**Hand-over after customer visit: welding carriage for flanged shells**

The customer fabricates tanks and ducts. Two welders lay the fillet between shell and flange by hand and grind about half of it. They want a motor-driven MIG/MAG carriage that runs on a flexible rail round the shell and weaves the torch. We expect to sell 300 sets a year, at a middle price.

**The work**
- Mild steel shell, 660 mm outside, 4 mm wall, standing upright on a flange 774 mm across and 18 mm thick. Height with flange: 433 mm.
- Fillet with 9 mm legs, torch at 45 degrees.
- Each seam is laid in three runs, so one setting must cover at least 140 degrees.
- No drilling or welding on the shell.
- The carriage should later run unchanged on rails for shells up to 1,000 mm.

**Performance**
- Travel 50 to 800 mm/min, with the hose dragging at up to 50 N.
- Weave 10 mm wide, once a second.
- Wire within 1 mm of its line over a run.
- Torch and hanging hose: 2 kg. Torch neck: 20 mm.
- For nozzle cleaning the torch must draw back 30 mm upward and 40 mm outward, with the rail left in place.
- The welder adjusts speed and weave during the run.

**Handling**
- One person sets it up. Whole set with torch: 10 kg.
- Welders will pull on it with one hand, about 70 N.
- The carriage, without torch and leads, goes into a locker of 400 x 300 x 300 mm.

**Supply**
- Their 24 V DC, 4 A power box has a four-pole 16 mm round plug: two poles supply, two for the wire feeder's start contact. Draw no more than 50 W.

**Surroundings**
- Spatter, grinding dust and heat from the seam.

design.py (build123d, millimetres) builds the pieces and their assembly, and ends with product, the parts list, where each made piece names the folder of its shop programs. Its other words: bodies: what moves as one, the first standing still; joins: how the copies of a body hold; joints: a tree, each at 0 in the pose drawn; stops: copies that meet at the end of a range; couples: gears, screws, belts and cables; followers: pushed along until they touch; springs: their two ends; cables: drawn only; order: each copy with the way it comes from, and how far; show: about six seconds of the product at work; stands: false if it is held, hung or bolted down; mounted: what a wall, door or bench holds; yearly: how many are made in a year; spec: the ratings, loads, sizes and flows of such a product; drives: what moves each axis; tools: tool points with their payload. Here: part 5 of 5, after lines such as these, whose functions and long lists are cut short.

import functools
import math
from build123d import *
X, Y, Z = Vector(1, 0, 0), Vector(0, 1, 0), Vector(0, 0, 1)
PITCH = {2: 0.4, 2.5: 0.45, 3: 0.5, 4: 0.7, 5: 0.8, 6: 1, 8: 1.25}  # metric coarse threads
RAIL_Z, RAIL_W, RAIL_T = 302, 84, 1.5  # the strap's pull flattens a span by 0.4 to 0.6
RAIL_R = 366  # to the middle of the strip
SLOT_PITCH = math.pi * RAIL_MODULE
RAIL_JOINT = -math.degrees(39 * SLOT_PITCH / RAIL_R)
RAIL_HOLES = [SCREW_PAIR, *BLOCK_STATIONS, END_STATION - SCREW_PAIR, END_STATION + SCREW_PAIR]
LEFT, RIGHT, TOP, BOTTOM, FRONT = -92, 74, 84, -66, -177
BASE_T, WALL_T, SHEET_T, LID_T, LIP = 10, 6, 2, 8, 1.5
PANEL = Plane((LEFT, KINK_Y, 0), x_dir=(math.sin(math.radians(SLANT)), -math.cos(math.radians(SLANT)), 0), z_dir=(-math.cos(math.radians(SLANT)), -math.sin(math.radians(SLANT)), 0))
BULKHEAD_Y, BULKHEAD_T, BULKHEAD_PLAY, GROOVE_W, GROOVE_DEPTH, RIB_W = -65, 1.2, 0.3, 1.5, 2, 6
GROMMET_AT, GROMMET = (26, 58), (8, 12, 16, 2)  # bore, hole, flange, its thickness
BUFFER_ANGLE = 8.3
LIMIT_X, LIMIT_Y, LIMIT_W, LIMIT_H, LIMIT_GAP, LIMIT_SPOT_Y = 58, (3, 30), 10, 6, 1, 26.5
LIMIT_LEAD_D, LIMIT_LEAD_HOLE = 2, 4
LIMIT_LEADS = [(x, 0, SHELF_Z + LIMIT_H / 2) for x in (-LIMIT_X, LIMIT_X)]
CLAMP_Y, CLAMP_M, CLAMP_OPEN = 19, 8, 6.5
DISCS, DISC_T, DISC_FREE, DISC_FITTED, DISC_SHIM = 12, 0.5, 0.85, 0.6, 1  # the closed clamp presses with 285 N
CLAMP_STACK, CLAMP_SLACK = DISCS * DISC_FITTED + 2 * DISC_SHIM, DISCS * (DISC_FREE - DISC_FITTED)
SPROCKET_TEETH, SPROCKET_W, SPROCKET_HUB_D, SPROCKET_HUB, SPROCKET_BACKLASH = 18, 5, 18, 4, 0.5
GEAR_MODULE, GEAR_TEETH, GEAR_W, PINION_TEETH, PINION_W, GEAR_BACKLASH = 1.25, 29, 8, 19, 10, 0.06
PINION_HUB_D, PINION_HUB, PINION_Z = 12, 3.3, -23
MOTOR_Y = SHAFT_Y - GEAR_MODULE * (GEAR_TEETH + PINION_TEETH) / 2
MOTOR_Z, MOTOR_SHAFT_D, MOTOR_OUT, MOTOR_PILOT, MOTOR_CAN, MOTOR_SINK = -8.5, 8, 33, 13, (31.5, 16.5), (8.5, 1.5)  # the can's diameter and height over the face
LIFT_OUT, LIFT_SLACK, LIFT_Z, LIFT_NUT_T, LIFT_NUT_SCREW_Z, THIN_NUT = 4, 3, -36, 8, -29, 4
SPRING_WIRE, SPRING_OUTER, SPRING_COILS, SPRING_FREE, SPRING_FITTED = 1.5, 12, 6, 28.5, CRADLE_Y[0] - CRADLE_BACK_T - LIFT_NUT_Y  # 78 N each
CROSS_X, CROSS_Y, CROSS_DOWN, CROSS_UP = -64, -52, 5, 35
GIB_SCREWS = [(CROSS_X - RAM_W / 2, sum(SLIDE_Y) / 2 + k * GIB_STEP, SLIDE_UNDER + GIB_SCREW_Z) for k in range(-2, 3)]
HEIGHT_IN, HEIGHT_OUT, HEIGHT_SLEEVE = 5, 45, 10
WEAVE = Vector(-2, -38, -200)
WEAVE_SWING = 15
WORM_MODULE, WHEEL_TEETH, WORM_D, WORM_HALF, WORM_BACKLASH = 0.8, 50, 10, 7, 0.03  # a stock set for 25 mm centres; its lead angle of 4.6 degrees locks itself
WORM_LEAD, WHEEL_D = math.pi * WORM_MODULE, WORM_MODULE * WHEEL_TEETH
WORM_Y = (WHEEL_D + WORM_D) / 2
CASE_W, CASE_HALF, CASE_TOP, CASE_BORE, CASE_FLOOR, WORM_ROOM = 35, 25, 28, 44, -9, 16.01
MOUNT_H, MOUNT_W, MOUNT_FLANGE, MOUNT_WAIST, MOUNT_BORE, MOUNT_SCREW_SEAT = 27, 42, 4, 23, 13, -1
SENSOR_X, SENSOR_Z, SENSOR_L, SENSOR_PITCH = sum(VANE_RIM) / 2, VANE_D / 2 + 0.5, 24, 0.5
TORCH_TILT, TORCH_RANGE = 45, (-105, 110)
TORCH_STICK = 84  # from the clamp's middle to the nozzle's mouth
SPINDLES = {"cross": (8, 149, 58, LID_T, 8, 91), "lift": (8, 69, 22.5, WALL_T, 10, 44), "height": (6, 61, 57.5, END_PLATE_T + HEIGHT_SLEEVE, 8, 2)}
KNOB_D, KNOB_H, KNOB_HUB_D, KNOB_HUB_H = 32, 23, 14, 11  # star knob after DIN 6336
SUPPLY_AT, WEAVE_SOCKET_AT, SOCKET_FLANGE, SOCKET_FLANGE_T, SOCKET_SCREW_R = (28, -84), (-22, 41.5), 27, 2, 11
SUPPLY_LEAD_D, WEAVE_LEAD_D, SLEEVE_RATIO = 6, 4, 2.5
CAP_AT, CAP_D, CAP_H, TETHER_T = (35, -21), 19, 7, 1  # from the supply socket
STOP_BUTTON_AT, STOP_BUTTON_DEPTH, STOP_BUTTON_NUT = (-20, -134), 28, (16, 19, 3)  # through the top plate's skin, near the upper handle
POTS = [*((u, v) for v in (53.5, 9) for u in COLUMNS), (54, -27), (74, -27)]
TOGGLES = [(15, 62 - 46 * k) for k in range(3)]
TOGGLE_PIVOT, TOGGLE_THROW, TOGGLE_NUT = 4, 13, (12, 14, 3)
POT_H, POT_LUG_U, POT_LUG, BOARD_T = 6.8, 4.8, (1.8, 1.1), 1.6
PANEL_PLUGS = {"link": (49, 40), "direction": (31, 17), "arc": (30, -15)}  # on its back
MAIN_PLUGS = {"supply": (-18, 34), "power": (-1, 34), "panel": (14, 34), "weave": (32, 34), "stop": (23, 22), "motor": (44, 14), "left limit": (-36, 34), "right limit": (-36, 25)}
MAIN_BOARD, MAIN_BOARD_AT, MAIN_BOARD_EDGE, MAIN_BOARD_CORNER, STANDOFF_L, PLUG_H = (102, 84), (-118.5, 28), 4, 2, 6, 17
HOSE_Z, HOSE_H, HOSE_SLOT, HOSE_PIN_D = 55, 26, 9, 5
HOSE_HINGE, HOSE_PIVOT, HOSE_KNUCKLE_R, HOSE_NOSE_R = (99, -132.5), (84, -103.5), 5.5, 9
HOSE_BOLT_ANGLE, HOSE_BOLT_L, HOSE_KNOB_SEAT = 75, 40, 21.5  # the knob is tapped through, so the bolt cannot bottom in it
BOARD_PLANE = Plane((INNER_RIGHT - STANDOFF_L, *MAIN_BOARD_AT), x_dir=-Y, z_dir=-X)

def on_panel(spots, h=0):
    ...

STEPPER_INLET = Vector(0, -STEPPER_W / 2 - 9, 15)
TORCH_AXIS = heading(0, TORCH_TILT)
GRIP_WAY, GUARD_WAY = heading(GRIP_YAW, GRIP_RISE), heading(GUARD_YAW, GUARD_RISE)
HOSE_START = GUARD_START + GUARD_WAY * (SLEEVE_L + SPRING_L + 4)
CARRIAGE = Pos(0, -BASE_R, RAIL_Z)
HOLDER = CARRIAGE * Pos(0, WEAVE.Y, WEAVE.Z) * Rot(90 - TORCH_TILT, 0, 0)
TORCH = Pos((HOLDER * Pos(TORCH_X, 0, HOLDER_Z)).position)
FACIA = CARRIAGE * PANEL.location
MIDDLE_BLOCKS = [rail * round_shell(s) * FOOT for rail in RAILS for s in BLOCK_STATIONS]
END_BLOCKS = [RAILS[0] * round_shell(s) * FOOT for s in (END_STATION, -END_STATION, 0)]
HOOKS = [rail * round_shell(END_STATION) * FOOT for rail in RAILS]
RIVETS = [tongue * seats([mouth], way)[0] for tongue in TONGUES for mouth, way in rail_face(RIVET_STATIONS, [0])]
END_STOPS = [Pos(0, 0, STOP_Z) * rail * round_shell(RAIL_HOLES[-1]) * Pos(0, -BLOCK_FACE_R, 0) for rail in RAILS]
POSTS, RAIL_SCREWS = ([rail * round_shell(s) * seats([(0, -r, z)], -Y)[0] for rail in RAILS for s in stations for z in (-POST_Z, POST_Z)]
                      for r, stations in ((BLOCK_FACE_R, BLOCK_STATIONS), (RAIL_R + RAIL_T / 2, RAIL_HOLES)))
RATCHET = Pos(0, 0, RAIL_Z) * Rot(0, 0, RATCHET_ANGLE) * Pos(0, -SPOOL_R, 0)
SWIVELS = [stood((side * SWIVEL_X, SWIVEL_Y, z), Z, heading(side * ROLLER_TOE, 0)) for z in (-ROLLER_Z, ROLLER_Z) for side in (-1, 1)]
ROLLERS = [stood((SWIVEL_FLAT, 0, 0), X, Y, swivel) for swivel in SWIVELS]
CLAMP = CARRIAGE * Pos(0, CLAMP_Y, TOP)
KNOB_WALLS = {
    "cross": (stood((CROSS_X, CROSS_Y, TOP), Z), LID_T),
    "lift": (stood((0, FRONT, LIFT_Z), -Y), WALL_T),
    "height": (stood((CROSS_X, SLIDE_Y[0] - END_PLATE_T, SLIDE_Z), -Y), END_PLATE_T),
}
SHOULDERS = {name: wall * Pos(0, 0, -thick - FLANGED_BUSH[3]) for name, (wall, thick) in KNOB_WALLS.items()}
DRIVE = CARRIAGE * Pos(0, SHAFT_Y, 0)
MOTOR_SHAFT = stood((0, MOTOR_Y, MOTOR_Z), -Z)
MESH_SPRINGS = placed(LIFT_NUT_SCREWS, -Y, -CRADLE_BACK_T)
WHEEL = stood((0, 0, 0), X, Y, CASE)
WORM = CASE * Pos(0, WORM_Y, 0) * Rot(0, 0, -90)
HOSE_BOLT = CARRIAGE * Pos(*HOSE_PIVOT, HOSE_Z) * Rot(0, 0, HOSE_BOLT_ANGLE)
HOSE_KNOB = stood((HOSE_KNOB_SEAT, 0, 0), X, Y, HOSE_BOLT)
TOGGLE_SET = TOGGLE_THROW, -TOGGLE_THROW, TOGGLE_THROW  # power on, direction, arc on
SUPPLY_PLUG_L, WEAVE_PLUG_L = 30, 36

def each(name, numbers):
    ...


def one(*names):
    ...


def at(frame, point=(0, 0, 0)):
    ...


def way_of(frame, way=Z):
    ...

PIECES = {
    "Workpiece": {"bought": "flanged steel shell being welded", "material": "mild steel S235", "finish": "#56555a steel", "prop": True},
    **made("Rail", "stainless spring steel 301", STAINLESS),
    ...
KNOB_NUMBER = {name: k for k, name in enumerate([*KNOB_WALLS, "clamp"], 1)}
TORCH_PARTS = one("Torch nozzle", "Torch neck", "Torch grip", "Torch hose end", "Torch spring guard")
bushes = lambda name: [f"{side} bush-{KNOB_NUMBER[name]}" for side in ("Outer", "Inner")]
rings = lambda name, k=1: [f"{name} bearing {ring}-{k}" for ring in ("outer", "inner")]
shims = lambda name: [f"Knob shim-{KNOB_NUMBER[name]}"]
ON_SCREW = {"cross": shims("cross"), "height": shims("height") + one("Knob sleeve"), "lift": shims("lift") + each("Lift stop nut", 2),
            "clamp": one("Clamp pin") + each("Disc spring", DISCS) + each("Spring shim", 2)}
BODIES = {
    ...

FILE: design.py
    "carriage": one("Base plate", "Clamp bar", "Clamp stop screw", "Top plate", "Bottom plate", "Front plate", "Right plate", "Left shell", "Rating plate", "Hose block",
                    "Dust cap", "Stop button", "Stop button nut", "Supply socket", "Supply plug", "Weave socket", "Weave plug", "Main board", "Control panel", "Panel board", "Rod block",
                    "Roller bar", "Bulkhead", "Grommet", "Panel overlay", "Supply plug sleeve", "Weave plug sleeve", "Gap pad")
    + bushes("cross") + bushes("lift")
    + [copy for name, count in {
        "Bar screw": 3, "Guide post": 2, "Guide screw": 2, "Right screw": 6, "Left screw": 6, "Bottom screw": 7, "Handle": 2, "Long handle screw": 2, "Handle screw": 6,
        "Rating screw": 4, "Hose block screw": 2, "Hose pin": 2, "Socket screw": 6, "Standoff": 4, "Board screw": 4, "Two-digit display": 5,
        "Upper panel screw": 2, "Lower panel screw": 2, "Clinch nut": 2, "Rail pad": 2, "Lead grommet": 2, "Roller bar screw": 2, "Roller bar dowel": 2, "Limit sensor": 2, "Limit sensor screw": 4,
        "Three-digit display": 3, "Potentiometer": 8, "Potentiometer nut": 8, "Toggle switch": 3, "Toggle nut": 3, "Toggle boot": 3, "Lift rod": 2,
        "Rod block screw": 2, "Cross rod": 2, "Rod set screw": 2}.items() for copy in each(name, count)],
    "carrier": one("Roller carrier"),
    **{f"swivel {k}": [f"Roller {name}-{k}" for name in ("swivel", "spacer", "screw", "bearing inner")] for k in range(1, 5)},
    **{f"roller {k}": [f"Roller-{k}", f"Roller bearing outer-{k}", f"Roller circlip-{k}"] for k in range(1, 5)},
    **{f"{name} knob": [f"{name.title()} screw-1", f"Star knob-{k}", f"Knob pin-{k}", *ON_SCREW.get(name, [])] for name, k in KNOB_NUMBER.items()},

    "cradle": one("Cradle", "Cradle back", "Travel gearbox", "Travel motor", "Pinion bearing outer") + each("Cradle bush", 4) + each("Cheek", 2) + each("Cheek screw", 8)
    + each("Cheek dowel", 4) + each("Lift nut screw", 2) + each("Motor screw", 4) + each("Drive bearing outer", 2) + each("Cradle back screw", 2) + each("Mesh spring", 2),
    "lift nut": one("Lift nut"),
    "pinion": one("Travel motor shaft", "Pinion key", "Pinion", "Pinion circlip", "Pinion bearing inner"),
    "sprockets": one("Drive shaft", "Sprocket key", "Gear key", "Drive gear") + each("Sprocket", 2) + each("Drive shim", 2) + each("Depth disc", 2) + each("Drive bearing inner", 2),
    "ram": one("Ram", "Barrel nut", "Ram stop screw", "Drag screw", "Heat shield", "Slide base", "Gib") + each("Gib screw", len(GIB_SCREWS)) + each("Ram bush", 4) + each("Shield screw", 2) + each("Slide screw", 2)
    + each("Slide dowel", 2) + each("End plate", 2) + each("End plate screw", 8) + bushes("height"),
    "saddle": one("Saddle", "Bracket", "Bracket pinch screw", "Weave case", "Case dowel", "Weave cover", "Stop pin", "Shaft seal", "Worm shim", "Grease plug", "Motor mount", "Weave stepper", "Home sensor")
    + each("Bracket screw", 4) + each("Cover screw", 4) + each("Core plug", 2) + each("Weave bearing outer", 2) + each("Worm bearing outer", 2) + each("Mount screw", 2) + each("Stepper screw", 4),
    "worm": one("Worm", "Worm shaft", "Worm pin", "Coupling disc", "Weave stepper shaft") + each("Worm bearing inner", 2) + each("Coupling hub", 2) + each("Worm set screw", 2),
    "weave shaft": one("Weave shaft", "Wheel key", "Worm wheel", "Home vane", "Weave shim", "Shaft end washer", "Shaft end screw") + each("Weave bearing inner", 2),
    "torch": one("Swing arm", "Arm pinch screw", "Torch clamp", "Liner", "Clamping lever") + each("Torch clamp screw", 2) + TORCH_PARTS,
    "hose jaw": one("Hose jaw"),
    "eye bolt": one("Eye bolt"),
    "hose knob": one("Hose knob"),
    **{f"dial {k}": [f"Potentiometer shaft-{k}", f"Control knob-{k}"] for k in range(1, 9)},
    **{f"toggle {k}": [f"Toggle lever-{k}"] for k in range(1, 4)},
}

# Bushes, grommets, spring pins, seal and push-on knobs are sold oversize for their seats, and are drawn as fitted.
JOINS = [
    *[[f"{name} bearing outer-{k}", seat, "press"] for name, k, seat in [
        *[("Roller", k, f"Roller-{k}") for k in range(1, 5)], ("Drive", 1, "Cheek-1"), ("Drive", 2, "Cheek-2"), ("Pinion", 1, "Cheek-2"),
        ("Weave", 1, "Weave case-1"), ("Weave", 2, "Weave cover-1")]],
    *[[ring, shaft, "press"] for shaft, inner in {"Drive shaft-1": each("Drive bearing inner", 2), "Travel motor shaft-1": one("Pinion bearing inner"),
      "Weave shaft-1": each("Weave bearing inner", 2), "Worm shaft-1": each("Worm bearing inner", 2)}.items() for ring in inner],
    *[[bush, wall, "press"] for name, wall in zip(KNOB_WALLS, one("Top plate", "Front plate", "End plate")) for bush in bushes(name)],
    *[[f"Knob pin-{k}", f"{name.title()} screw-1", "press"] for name, k in KNOB_NUMBER.items()],
    *[[copy, f"{host}-1", "press"] for name, count, host in [("Cradle bush", 4, "Cradle"), ("Cheek dowel", 4, "Cradle"), ("Ram bush", 4, "Ram"), ("Slide dowel", 2, "Ram"),
      ("Hose pin", 2, "Hose block"), ("Clinch nut", 2, "Left shell"), ("Stop pin", 1, "Weave cover"), ("Shaft seal", 1, "Weave cover"), ("Case dowel", 1, "Weave case"),
      ("Rail pad", 2, "Base plate"), ("Lead grommet", 2, "Base plate"), ("Roller bar dowel", 2, "Base plate"), ("Clamp pin", 1, "Clamp screw"), ("Worm pin", 1, "Worm shaft"),
      ("Joint dowel", 2, "Joint riser"), ("Core plug", 2, "Weave case")] for copy in each(name, count)],
    *[[f"Control knob-{k}", f"Potentiometer shaft-{k}", "press"] for k in range(1, 9)],
    *[[copy, "Panel board-1", "solder"] for copy in each("Potentiometer", 8) + each("Two-digit display", 5) + each("Three-digit display", 3)],
    ["Weave case-1", "Bracket-1", "clamp"], ["Liner-1", "Torch clamp-1", "clamp"], ["Torch neck-1", "Liner-1", "clamp"],
    *[[f"Tongue rivet-{k}", f"Rail tongue-{(k + 1) // 2}", "stake"] for k in range(1, 9)],
    ["Panel overlay-1", "Control panel-1", "glue"], ["Gap pad-1", "Right plate-1", "glue"],
]


def hinge(name, on, moves, frame, way=Z, **words):
    return {"name": name, "type": "hinge", "on": on, "moves": moves, "at": at(frame), "axis": way_of(frame, way), **words}


def slide(name, on, moves, frame, way, travel):
    return {"name": name, "type": "slide", "on": on, "moves": moves, "at": at(frame), "axis": list(way), "range": list(travel)}


def screw(name, on, frame, m, travel, **words):
    """A knob that runs on its own thread."""
    return {"name": name, "type": "screw", "on": on, "moves": name, "at": at(frame), "axis": way_of(frame), "pitch": PITCH[m], "range": [360 * end / PITCH[m] for end in travel], **words}


TRAVEL = [RAIL_JOINT + side * (math.degrees(RAIL_HOLES[-1] / RAIL_R) - BUFFER_ANGLE) for side in (-1, 1)]  # degrees round the shell, from end stop to end stop
SLIDES = {  # by their knobs: joint, nut, travel
    "cross": ("cross slide", "Barrel nut-1", (-CROSS_DOWN, CROSS_UP)),
    "lift": ("lift nut", "Lift nut-1", (0, LIFT_SLACK + LIFT_OUT)), "height": ("height slide", "Saddle-1", (-HEIGHT_IN, HEIGHT_OUT))}
LEAD = {name: -PITCH[SPINDLES[name][0]] / 360 for name in SPINDLES}  # mm a degree
# In the fillet the nozzle has room for the weave's working stroke; its whole swing and the torch angle need both slides drawn back.
CLEAR_OF_SEAM = {f"{name} knob": SLIDES[name][2][1] / LEAD[name] for name in ("cross", "height")}
SWIVEL_PLAY = 0.6  # degrees that the groove leaves a roller on this rail; off it, the swivel turns from a straight rail to 10 degrees of toe
JOINTS = [
    hinge("travel", "work", "carriage", Pos(0, 0, RAIL_Z), range=list(TRAVEL)),
    slide("drive lift", "carriage", "cradle", SHOULDERS["lift"], -Y, (0, LIFT_OUT)),
    hinge("sprockets", "cradle", "sprockets", DRIVE),
    hinge("pinion", "cradle", "pinion", CARRIAGE * Pos(0, MOTOR_Y, PINION_Z)),
    screw("clamp knob", "carriage", CLAMP, CLAMP_M, (0, CLAMP_SLACK + CLAMP_OPEN)),
    slide("rail clamp", "carriage", "carrier", CLAMP, Z, (0, CLAMP_OPEN)),
    *[hinge(f"swivel {k}", "carriage" if k < 3 else "carrier", f"swivel {k}", place, range=[-SWIVEL_PLAY, SWIVEL_PLAY], holds_by="load") for k, place in enumerate(SWIVELS, 1)],
    *[hinge(f"roller {k}", f"swivel {k}", f"roller {k}", place) for k, place in enumerate(ROLLERS, 1)],
    *[slide(SLIDES[name][0], on, moves, SHOULDERS[name], way, SLIDES[name][2]) for name, on, moves, way in
      [("lift", "carriage", "lift nut", -Y), ("cross", "carriage", "ram", Z), ("height", "ram", "saddle", -Y)]],
    *[hinge(f"{name} knob", "ram" if name == "height" else "carriage", f"{name} knob", SHOULDERS[name], range=sorted(end / LEAD[name] for end in SLIDES[name][2])) for name in KNOB_WALLS],
    hinge("weave", "saddle", "weave shaft", WHEEL, range=[-WEAVE_SWING, WEAVE_SWING], after=CLEAR_OF_SEAM),
    hinge("worm", "saddle", "worm", WORM),
    hinge("torch angle", "weave shaft", "torch", WHEEL, range=list(TORCH_RANGE), after=CLEAR_OF_SEAM, holds_by=["Swing arm-1", "Weave shaft-1"]),
    hinge("hose jaw", "carriage", "hose jaw", CARRIAGE * Pos(*HOSE_HINGE, HOSE_Z), range=[0, 180], holds_by="hand"),
    hinge("eye bolt", "carriage", "eye bolt", HOSE_BOLT, range=[-98, 6], holds_by="hand"),
    screw("hose knob", "eye bolt", HOSE_KNOB, 5, (HOSE_BOLT_L - KNOB_H - HOSE_KNOB_SEAT, HOSE_BOLT_L - HOSE_KNOB_SEAT), comes_out=True),
    *[hinge(f"dial {k}", "carriage", f"dial {k}", FACIA * Pos(*spot), range=[-150, 150], holds_by=[f"Potentiometer shaft-{k}", f"Potentiometer-{k}"]) for k, spot in enumerate(POTS, 1)],
    *[hinge(f"toggle {k}", "carriage", f"toggle {k}", FACIA * Pos(*spot, TOGGLE_PIVOT), X, range=[-TOGGLE_THROW - tilt, TOGGLE_THROW - tilt], holds_by=[f"Toggle lever-{k}", f"Toggle switch-{k}"])
      for k, (spot, tilt) in enumerate(zip(TOGGLES, TOGGLE_SET), 1)],
]

SPROCKET_RATIO = 2 * math.pi * RAIL_R / SLOT_PITCH / SPROCKET_TEETH
COUPLES = [
    {"follows": "sprockets", "drive": "travel", "ratio": SPROCKET_RATIO, "between": ["Sprocket-1", "Rail-1"]},
    {"follows": "pinion", "drive": "sprockets", "ratio": -GEAR_TEETH / PINION_TEETH, "between": ["Pinion-1", "Drive gear-1"]},
    {"follows": "worm", "drive": "weave", "ratio": -WHEEL_TEETH, "between": ["Worm-1", "Worm wheel-1"]},
    *[{"follows": joint, "drive": f"{name} knob", "ratio": LEAD[name], "between": [nut, f"{name.title()} screw-1"]} for name, (joint, nut, _) in SLIDES.items()],
]

STOPS = [{"joint": joint, "at": end, "between": pair} for joint, end, pair in [
    ("travel", TRAVEL[0], ["Roller bar-1", "End stop-2"]), ("travel", TRAVEL[1], ["Roller bar-1", "End stop-1"]),
    ("rail clamp", 0, ["Roller-3", "Rail-1"]), ("rail clamp", CLAMP_OPEN, one("Roller carrier", "Clamp stop screw")),
    ("drive lift", 0, one("Depth disc", "Rail")), ("lift nut", 0, one("Lift nut", "Lift stop nut")), ("lift nut", LIFT_SLACK + LIFT_OUT, one("Lift nut", "Lift screw")),
    ("cross slide", -CROSS_DOWN, one("Ram stop screw", "Bottom plate")), ("cross slide", CROSS_UP, one("Ram", "Rod block")),
    ("height slide", -HEIGHT_IN, ["Saddle-1", "End plate-2"]), ("height slide", HEIGHT_OUT, one("Saddle", "Height screw")),
]]
# The springs push carrier and cradle on to the rail; the pin and the screws' heads take them off it
FOLLOWERS = [{"joint": "rail clamp", "between": one("Roller carrier", "Clamp pin"), "toward": -1}, {"joint": "drive lift", "between": one("Lift nut screw", "Lift nut"), "toward": -1}]
SPRINGS = [{"copy": f"Mesh spring-{k}", "from": ["cradle", at(place)], "to": ["lift nut", at(place, (0, 0, SPRING_FITTED))]} for k, place in enumerate(MESH_SPRINGS, 1)]


def cable(d, finish, *points):
    """Points are (body, place in the carriage's frame) or (body, place, direction)."""
    return {"d": d, "finish": finish, "through": [[body, at(CARRIAGE, p), *[[round(v, 4) for v in Vector(w).normalized()] for w in way]] for body, p, *way in points]}


def on(body, *points):
    return [(body, p) for p in points]


def main_plug(name):
    """The lead leaves its plug straight."""
    return [("carriage", BOARD_PLANE.from_local_coords((*MAIN_PLUGS[name], BOARD_T + h)), X) for h in (PLUG_H, 0)]


def behind_panel(u, v, deep, way=-1):
    return "carriage", on_panel([(u, v)], -deep)[0], PANEL.z_dir * way


STEPPER_AT = WEAVE + (0, WORM_Y, CASE_TOP + MOUNT_H)
TORCH_AT = TORCH.position - CARRIAGE.position
BOARD_BACK = POT_H + BOARD_T

# Rails of the supply, all from the kit's separate 24 V 4 A power box through the 4-pole plug on top:
#   24 V, 4 A fuse, through the latching stop button and the power switch (toggle 1) in series: either cuts both drives and drops the arc relay
#     travel motor 24 V, 0.6 A, limited to 1.2 A: H-bridge DRV8871 on the main board, 6-core lead shared with its encoder
#     weave stepper, 1.2 A a phase: TMC2226, good for 2 A, on the main board and cooled by the right wall; its fault line stops the travel and drops the arc relay; 7-core lead through the front socket
#     home sensor 24 V, 10 mA, behind a resettable 0.2 A fuse: input of the main board, in the same 7-core lead from the stepper's cap
#     two limit sensors 24 V, 10 mA, behind a second such fuse, closed until they find an end stop: inputs of the main board, which stops travel that way and drops the arc relay; 3-core leads
#   5 V, 1 A, from the converter on the main board: both controllers, encoder, arc relay; displays and dials by the 4-core panel link
#   arc contact: a dry relay contact, to the wire feeder by the other two poles of the top plug
#   direction and arc switches (toggles 2 and 3): inputs of the panel board; after power-up nothing starts until both have been off
# Neither drive has a brake
CABLES = [
    cable(SUPPLY_LEAD_D, "black rubber", *[("carriage", (*SUPPLY_AT, TOP + TETHER_T + SUPPLY_PLUG_L + h), Z) for h in (0, SLEEVE_RATIO * SUPPLY_LEAD_D)], *on("carriage", (20, -83, 143), (1, -81, 146), (-27, -76, 135), (-64, -70, 114), (-108, -60, 83),
          (-149, -48, 48), (-187, -34, 16), (-219, -20, -1), (-253, -6, -7))),
    cable(WEAVE_LEAD_D, "black rubber", *[("carriage", (WEAVE_SOCKET_AT[0], FRONT - WEAVE_PLUG_L - h, WEAVE_SOCKET_AT[1]), -Y) for h in (0, SLEEVE_RATIO * WEAVE_LEAD_D)],
          *on("carriage", (-20, -240, 32), (-8, -258, 7), (5, -266, -30), (18, -264, -77), (38, -253, -130)),
          *on("saddle", (62, -236, -169), (81, -220, -189), (88, -200, -190), (83, -173, -180), (69, -148, -169), (44, -118, -160), (14, -84, -140)), ("saddle", STEPPER_AT + STEPPER_INLET, Y)),
    cable(11.5, "black rubber", ("torch", TORCH_AT + HOSE_START, GUARD_WAY), ("torch", TORCH_AT + HOSE_START + (1, -26, -30), (0, -0.2, -1))),
    cable(2, "black rubber", ("saddle", WEAVE + (SENSOR_X, 0, SENSOR_Z + SENSOR_L), Z), ("saddle", (WEAVE.X + SENSOR_X, WEAVE.Y, STEPPER_AT.Z + STEPPER_INLET.Z - 8), Z)),
    cable(4, "grey plastic", ("carriage", (*SUPPLY_AT, TOP + TETHER_T - 12), -Z), *on("carriage", (23, -83, 60), (9, -78, 53), (-10, -74, 53), (-21, -78, 54), (-26, -89, 56), (-21, -100, 58), (-10, -104, 60), (15, -102, 62)), *main_plug("supply")),
    cable(3, "red plastic", behind_panel(*TOGGLES[0], 22), *on("carriage", (-52, -86, 64), (-36, -106, 67), (-10, -115, 65), (20, -117, 62)), *main_plug("power")),
    cable(3, "red plastic", ("carriage", (*STOP_BUTTON_AT, TOP - STOP_BUTTON_DEPTH), -Z), *on("carriage", (-7, -137, 44)), *main_plug("stop")),
    cable(4, "grey plastic", behind_panel(*PANEL_PLUGS["link"], BOARD_BACK), *on("carriage", (-30, -116, 44), (10, -129, 58)), *main_plug("panel")),
    cable(4, "grey plastic", ("carriage", (WEAVE_SOCKET_AT[0], FRONT + 12, WEAVE_SOCKET_AT[1]), Y), *on("carriage", (-15, -148, 45), (12, -146, 58)), *main_plug("weave")),
    cable(3.5, "grey plastic", ("cradle", (0, MOTOR_Y - 100, MOTOR_Z + 31), Z), *on("carriage", (6, -153, 37), (24, -161, 42)), *main_plug("motor")),
    *[cable(LIMIT_LEAD_D, "black rubber", ("carriage", (x, LIMIT_Y[0], z), -Y), ("carriage", (x, -BASE_T - 2, z), -Y), *on("carriage", *run, (50 + k, -30, -30), (50 + k, -30, 40), (36 + k, -42, 56)),
            ("carriage", (GROMMET_AT[0] + k / 2, BULKHEAD_Y, GROMMET_AT[1]), -Y), *main_plug(name))
      for (x, _, z), k, name, run in zip(LIMIT_LEADS, (-3, 3), ("left limit", "right limit"), ([(-48, -24, -54), (0, -26, -54), (38, -28, -52)], [(56, -24, -48)]))],
    *[cable(2, "blue plastic", behind_panel(u, v, 22), ("carriage", on_panel([((u + PANEL_PLUGS[name][0]) / 2, (v + PANEL_PLUGS[name][1]) / 2)], -31)[0]), behind_panel(*PANEL_PLUGS[name], BOARD_BACK, 1))
      for name, (u, v) in zip(("direction", "arc"), TOGGLES[1:])],
]


def put(copies, way=None, travel=30, **words):
    return {"put": [copies] if isinstance(copies, str) else copies, **({"from": [round(v, 5) for v in Vector(way)], "travel": travel} if way is not None else {}), **words}


def group(name, *steps):
    return {"group": name, "steps": list(steps)}


def outward(place):
    return Vector(place.position.X, place.position.Y).normalized()


def rail_steps(k):
    rivets = [put(f"Tongue rivet-{n}", outward(RIVETS[n - 1]), 10) for n in range(4 * k - 3, 4 * k + 1)]
    return [put(f"Rail-{k}"), put(each("Rail tongue", (2 * k - 1, 2 * k)), -outward(END_BLOCKS[2]), 10), *rivets]


def bush_steps(name, way):
    return [put(copy, way * side) for copy, side in zip(bushes(name), (1, -1))]


def knob_steps(name, way):
    return [put(f"Star knob-{KNOB_NUMBER[name]}", way), put(f"Knob pin-{KNOB_NUMBER[name]}", X)]


def roller_steps(k):
    way = Vector(way_of(ROLLERS[k - 1]))
    return [put(f"Roller swivel-{k}", Z if k < 3 else -Z), group(f"roller {k}", put(f"Roller-{k}"), put(rings("Roller", k), -way), put(f"Roller circlip-{k}", -way)),
            put(f"Roller spacer-{k}", way), put(f"@roller {k}", way), put(f"Roller screw-{k}", way)]


def cheek_steps(k, way):
    """Sleeves press on the inner rings through the cheek's bores, while the far end of each shaft stands on an anvil."""
    numbers = lambda count: range((k - 1) * count + 1, k * count + 1)
    bearings = [put(rings("Drive", k), -way), *[put(rings("Pinion"), -way)] * (k == 2)]
    return [put(each("Cheek dowel", numbers(2)), way), group(f"cheek {k}", put(f"Cheek-{k}"), *bearings), put(f"@cheek {k}", way), put(each("Cheek screw", numbers(4)), way)]


FACING, NECK_WAY, PINCH_WAY = PANEL.z_dir, way_of(HOLDER), way_of(HOLDER, -Y)
in_pairs = lambda name, places: [put(each(name, (k + 1, k + 2)), outward(places[k]), 40) for k in range(0, len(places), 2)]
ORDER = [
    put("Workpiece-1"),
    *[put(f"Middle block-{k}", outward(place)) for k, place in enumerate(MIDDLE_BLOCKS, 1)],
    *[put(copy, outward(place)) for copies in (each("End block", 3), each("Riser", 2)) for copy, place in zip(copies, END_BLOCKS)],
    *[put(f"Strap hook-{k}", outward(place)) for k, place in enumerate(HOOKS, 1)],
    *[put(copies, outward(place)) for k, place in enumerate(END_STOPS, 1) for copies in (f"End stop-{k}", each("End stop screw", (2 * k - 1, 2 * k)))],
    *in_pairs("Spacer post", POSTS),
    # The rails are pushed together endwise, so that each tongue passes behind the other rail; the riser's dowels then enter from behind
    group("track", *rail_steps(1), group("second rail", *rail_steps(2)), put("@second rail", outward(END_BLOCKS[2]), turn={"at": [0, 0, RAIL_Z], "axis": [0, 0, 1], "angle": -2}),
          group("dowelled riser", put("Joint riser-1"), put(each("Joint dowel", 2), outward(END_BLOCKS[2]))), put("@dowelled riser", -outward(END_BLOCKS[2]))),
    put("@track", Z, 110),
    *in_pairs("Rail screw", RAIL_SCREWS),
    put("Strap-1", in_place="wound"), put(one("Ratchet", "Strap roll"), outward(RATCHET), 60),
    group(
        "carriage",
        put("Base plate-1"), put(each("Rail pad", 2) + each("Roller bar dowel", 2) + each("Lead grommet", 2), Y),
        group("roller bar", put("Roller bar-1"), *roller_steps(1), *roller_steps(2), put(each("Limit sensor", 2), Z), put(each("Limit sensor screw", 4), Z)),
        put("@roller bar", Y), put(each("Roller bar screw", 2), Y),
        put("Bottom plate-1", -Z), put(each("Bottom screw", 3), -Z),
        group("ram", put("Ram-1"), put(each("Ram bush", 2), Z, 100), put(each("Ram bush", (3, 4)), Z), put("Barrel nut-1", -Y), put("Cross screw-1", Z, 40),
              put("Ram stop screw-1", Y), put(each("Slide dowel", 2), -Z)),
        put("@ram", Z, 140), put("Rod block-1", Z, 110), put(each("Rod block screw", 2), Y),
        put(each("Cross rod", 2), Z, 150), put(each("Rod set screw", 2), -Y), put("Drag screw-1", -X),
        group("bulkhead", put("Bulkhead-1"), put("Grommet-1", -Y)), put("@bulkhead", Z), put(each("Lift rod", 2), -Y, 170),
        group(
            "drive",
            put("Cradle-1"), put(each("Cradle bush", 2), -Y), put(each("Cradle bush", (3, 4)), Y),
            group("motor", put(one("Travel gearbox", "Travel motor", "Travel motor shaft")), put("Pinion key-1", way_of(MOTOR_SHAFT, X), 6)),
            put("@motor", Z, 60), put(each("Motor screw", 4), -Z), put("Pinion-1", -Z), put("Pinion circlip-1", -Z),
            group("sprocket shaft", put("Drive shaft-1"), put(one("Sprocket key", "Gear key"), X), put("Drive gear-1", -Z), put("Sprocket-2", -Z), put("Sprocket-1", Z),
                  put("Drive shim-1", Z), put("Drive shim-2", -Z), put("Depth disc-1", Z), put("Depth disc-2", -Z)),
            put("@sprocket shaft", Y, 40), *cheek_steps(1, Z), *cheek_steps(2, -Z),
            put("Cradle back-1", -Y, 70), put(each("Cradle back screw", 2), -Y), put(each("Mesh spring", 2), -Y),
            group("lift", put("Lift screw-1"), put("Lift nut-1", Y), put("Lift stop nut-1", Y), put("Lift stop nut-2", Y)),
            put("@lift", -Y), put(each("Lift nut screw", 2), -Y, 45)),
        put("@drive", -Y, 190),
        group("front", put("Front plate-1"), *bush_steps("lift", -Y), put("Weave socket-1", -Y), put(each("Socket screw", (4, 5, 6)), -Y), put("Rating plate-1", -Y), put(each("Rating screw", 4), -Y)),
        put("@front", -Y), put(each("Bottom screw", (4, 5)), -Z), put(shims("lift"), -Y), *knob_steps("lift", -Y),
        group(
            "right side",
            put("Right plate-1"),
            group("hose clamp", put("Hose block-1"), put("Hose jaw-1", X), put("Hose pin-1", Z), put("Eye bolt-1", Y), put("Hose pin-2", Z), put("Hose knob-1", way_of(HOSE_KNOB))),
            put("@hose clamp", X), put(each("Hose block screw", 2), -X), put(each("Standoff", 4) + one("Gap pad"), -X), put("Main board-1", -X), put(each("Board screw", 4), -X)),
        put("@right side", X, 50), put(each("Right screw", 4), X), put(each("Bottom screw", (6, 7)), -Z),
        group("top", put("Top plate-1"), *bush_steps("cross", Z), put("Dust cap-1", Z), put("Supply socket-1", Z), put(each("Socket screw", 3), Z),
              put("Stop button-1", Z), put("Stop button nut-1", -Z)),
        put("@top", Z), put(each("Right screw", (5, 6)), X), put(shims("cross"), Z), *knob_steps("cross", Z),
        put(each("Handle", 2), -Y), put(each("Long handle screw", 2) + each("Handle screw", 6), -Y, 40),
        group("left side", put("Left shell-1"), put(each("Clinch nut", 2), -FACING)), put("@left side", -X), put(each("Left screw", 4), -X), put(each("Left screw", (5, 6)), FACING),
        group(
            "panel",
            put("Panel board-1"), put(each("Two-digit display", 5) + each("Three-digit display", 3), FACING),
            *[put([f"Potentiometer-{k}", f"Potentiometer shaft-{k}"], FACING) for k in range(1, 9)],
            put("Control panel-1", FACING), put("Panel overlay-1", FACING), put(each("Potentiometer nut", 8), FACING), put(each("Control knob", 8), FACING),
            *[put([f"Toggle switch-{k}", f"Toggle lever-{k}"], -FACING) for k in range(1, 4)], *[put([f"Toggle nut-{k}", f"Toggle boot-{k}"], FACING) for k in range(1, 4)]),
        put("@panel", FACING, 40), put(each("Upper panel screw", 2) + each("Lower panel screw", 2), FACING),
        put("Slide base-1", -Z), put(each("Slide screw", 2), -Z), put("Saddle-1", Y, 45), put("Gib-1", Y, 90), put(each("Gib screw", len(GIB_SCREWS)), -X),
        put("End plate-2", Y), put(each("End plate screw", range(5, 9)), Y),
        group("height knob", put("End plate-1"), *bush_steps("height", -Y), put("Height screw-1", Y, 35), put(shims("height"), -Y), put("Knob sleeve-1", -Y), *knob_steps("height", -Y)),
        put("@height knob", -Y, 70), put(each("End plate screw", 4), -Y),
        put("Bracket-1", -Z), put(each("Bracket screw", 4), -Z),
        group(
            "weave unit",
            put("Weave case-1"), put("Case dowel-1", -X), put(rings("Worm"), Z, 50), put(rings("Weave", 1), X, 40),
            group("wheel", put("Weave shaft-1"), put("Wheel key-1", Y), put("Worm wheel-1", X, 50), put("Home vane-1", X, 40), put("Weave shim-1", X, 40)), put("@wheel", X, 40),
            group("worm", put("Worm shaft-1"), put("Worm-1", Z, 45), put("Worm pin-1", -Y), put(rings("Worm", 2), Z), put("Worm shim-1", Z), put("Coupling hub-1", Z), put("Worm set screw-1", -Y)),
            put("@worm", Z, 50, lead=WORM_LEAD, at=at(WORM)), put("Coupling disc-1", Z),
            # A sleeve presses the cover's inner ring on while the shaft stands on the anvil; seal and core plugs follow
            group("cover", put("Weave cover-1"), put(rings("Weave", 2), -X), put("Stop pin-1", -X)), put("@cover", X, 40), put(each("Cover screw", 4), X), put("Shaft seal-1", X),
            put("Core plug-1", -X), put("Core plug-2", -Z), put("Grease plug-1", Y), put("Home sensor-1", Z, 14),
            group("stepper", put(one("Weave stepper", "Weave stepper shaft")), put("Coupling hub-2", -Z), put("Worm set screw-2", X), put("Motor mount-1", -Z, 40), put(each("Stepper screw", 4), -Z)),
            put("@stepper", Z), put(each("Mount screw", 2), -Z, 60)),
        put("@weave unit", X), put("Bracket pinch screw-1", -Y, 35),
        put("Heat shield-1", -X), put(each("Shield screw", 2), -X),
        group("holder", put("Torch clamp-1"), put("Swing arm-1", -X), put(each("Torch clamp screw", 2), -X), put("Liner-1", NECK_WAY), put("Clamping lever-1", PINCH_WAY)),
        put("@holder", X), put("Shaft end washer-1", X, 10), put("Shaft end screw-1", X, 12), put("Arm pinch screw-1", PINCH_WAY)),
    {"put": ["@carriage"], "path": [[0, 0, -1.25], [0, -1.35, -1.35], [0, -80, 0]]},
    group("rail clamp", put("Clamp bar-1"), put(each("Guide post", 2), -Z), put(each("Guide screw", 2), Z), put("Clamp screw-1", Z, 50), *knob_steps("clamp", Z), put("Clamp stop screw-1", Z),
          *[put(copy, -Z) for copy in ["Spring shim-2", *each("Disc spring", DISCS)[::-1], "Spring shim-1"]],
          group("carrier", put("Roller carrier-1"), *roller_steps(3), *roller_steps(4)), put("@carrier", -Z), put("Clamp pin-1", X, 12)),
    put("@rail clamp", Z, 50), put(each("Bar screw", 3), Z),
    put(TORCH_PARTS, NECK_WAY, TORCH_STICK + 16), put(one("Supply plug", "Supply plug sleeve"), Z), put(one("Weave plug", "Weave plug sleeve"), -Y),
]

WEAVE_STROKE = 2.5  # degrees each way, for a fillet of 9 mm legs
product = {
    "name": "Flexible-rail welding carriage",
    "yearly": 300,
    "pieces": PIECES,
    "bodies": BODIES,
    "joins": JOINS,
    "joints": JOINTS,
    "stops": STOPS,
    "couples": COUPLES,
    "followers": FOLLOWERS,
    "springs": SPRINGS,
    "drives": [
        # 2.2 N m through 19:29 and the sprockets, at 85 %: 127 N along the rail, twice that at the current limit; 800 mm a minute at the seam under that load
        {"joint": "travel", "by": one("Travel gearbox", "Travel motor shaft"), "rated": 46, "peak": 93, "speed": 2.32},
        # 0.25 and 0.4 N m through the 50:1 worm, at 34 %
        {"joint": "weave", "by": one("Weave stepper", "Weave stepper shaft"), "rated": 4.2, "peak": 6.7, "speed": 30},
    ],
    "tools": [{"on": "Torch nozzle-1", "at": at(TORCH, TORCH_AXIS * (-TORCH_STICK - 4)), "payload_kg": 2}],
    "stands": False,
    "mounted": one("Workpiece"),
    "cables": CABLES,
    "order": ORDER,
    "show": [
        {"move": {"cross knob": -20 * 360, "height knob": -20 * 360}, "seconds": 0.8},
        {"move": {"travel": -100, "weave": 8}, "seconds": 1.6},
        {"move": {"cross knob": 0, "height knob": 0, "weave": 0}, "seconds": 0.8},
        *[{"move": {"travel": -100 + 10 * k, "weave": WEAVE_STROKE * (-1) ** k}, "seconds": 0.3, "steady": True} for k in range(1, 10)],
        {"move": {"travel": 0, "weave": 0}, "seconds": 0.3, "steady": True},
    ],
    "spec": {"grams": 10000, "volts": 24, "watts": 50, "loads": [{"on": "Torch clamp-1", "newtons": 20, "way": [0, 0, -1]}, {"on": "Handle-1", "newtons": 70, "way": [0, -1, 0]}]},
}
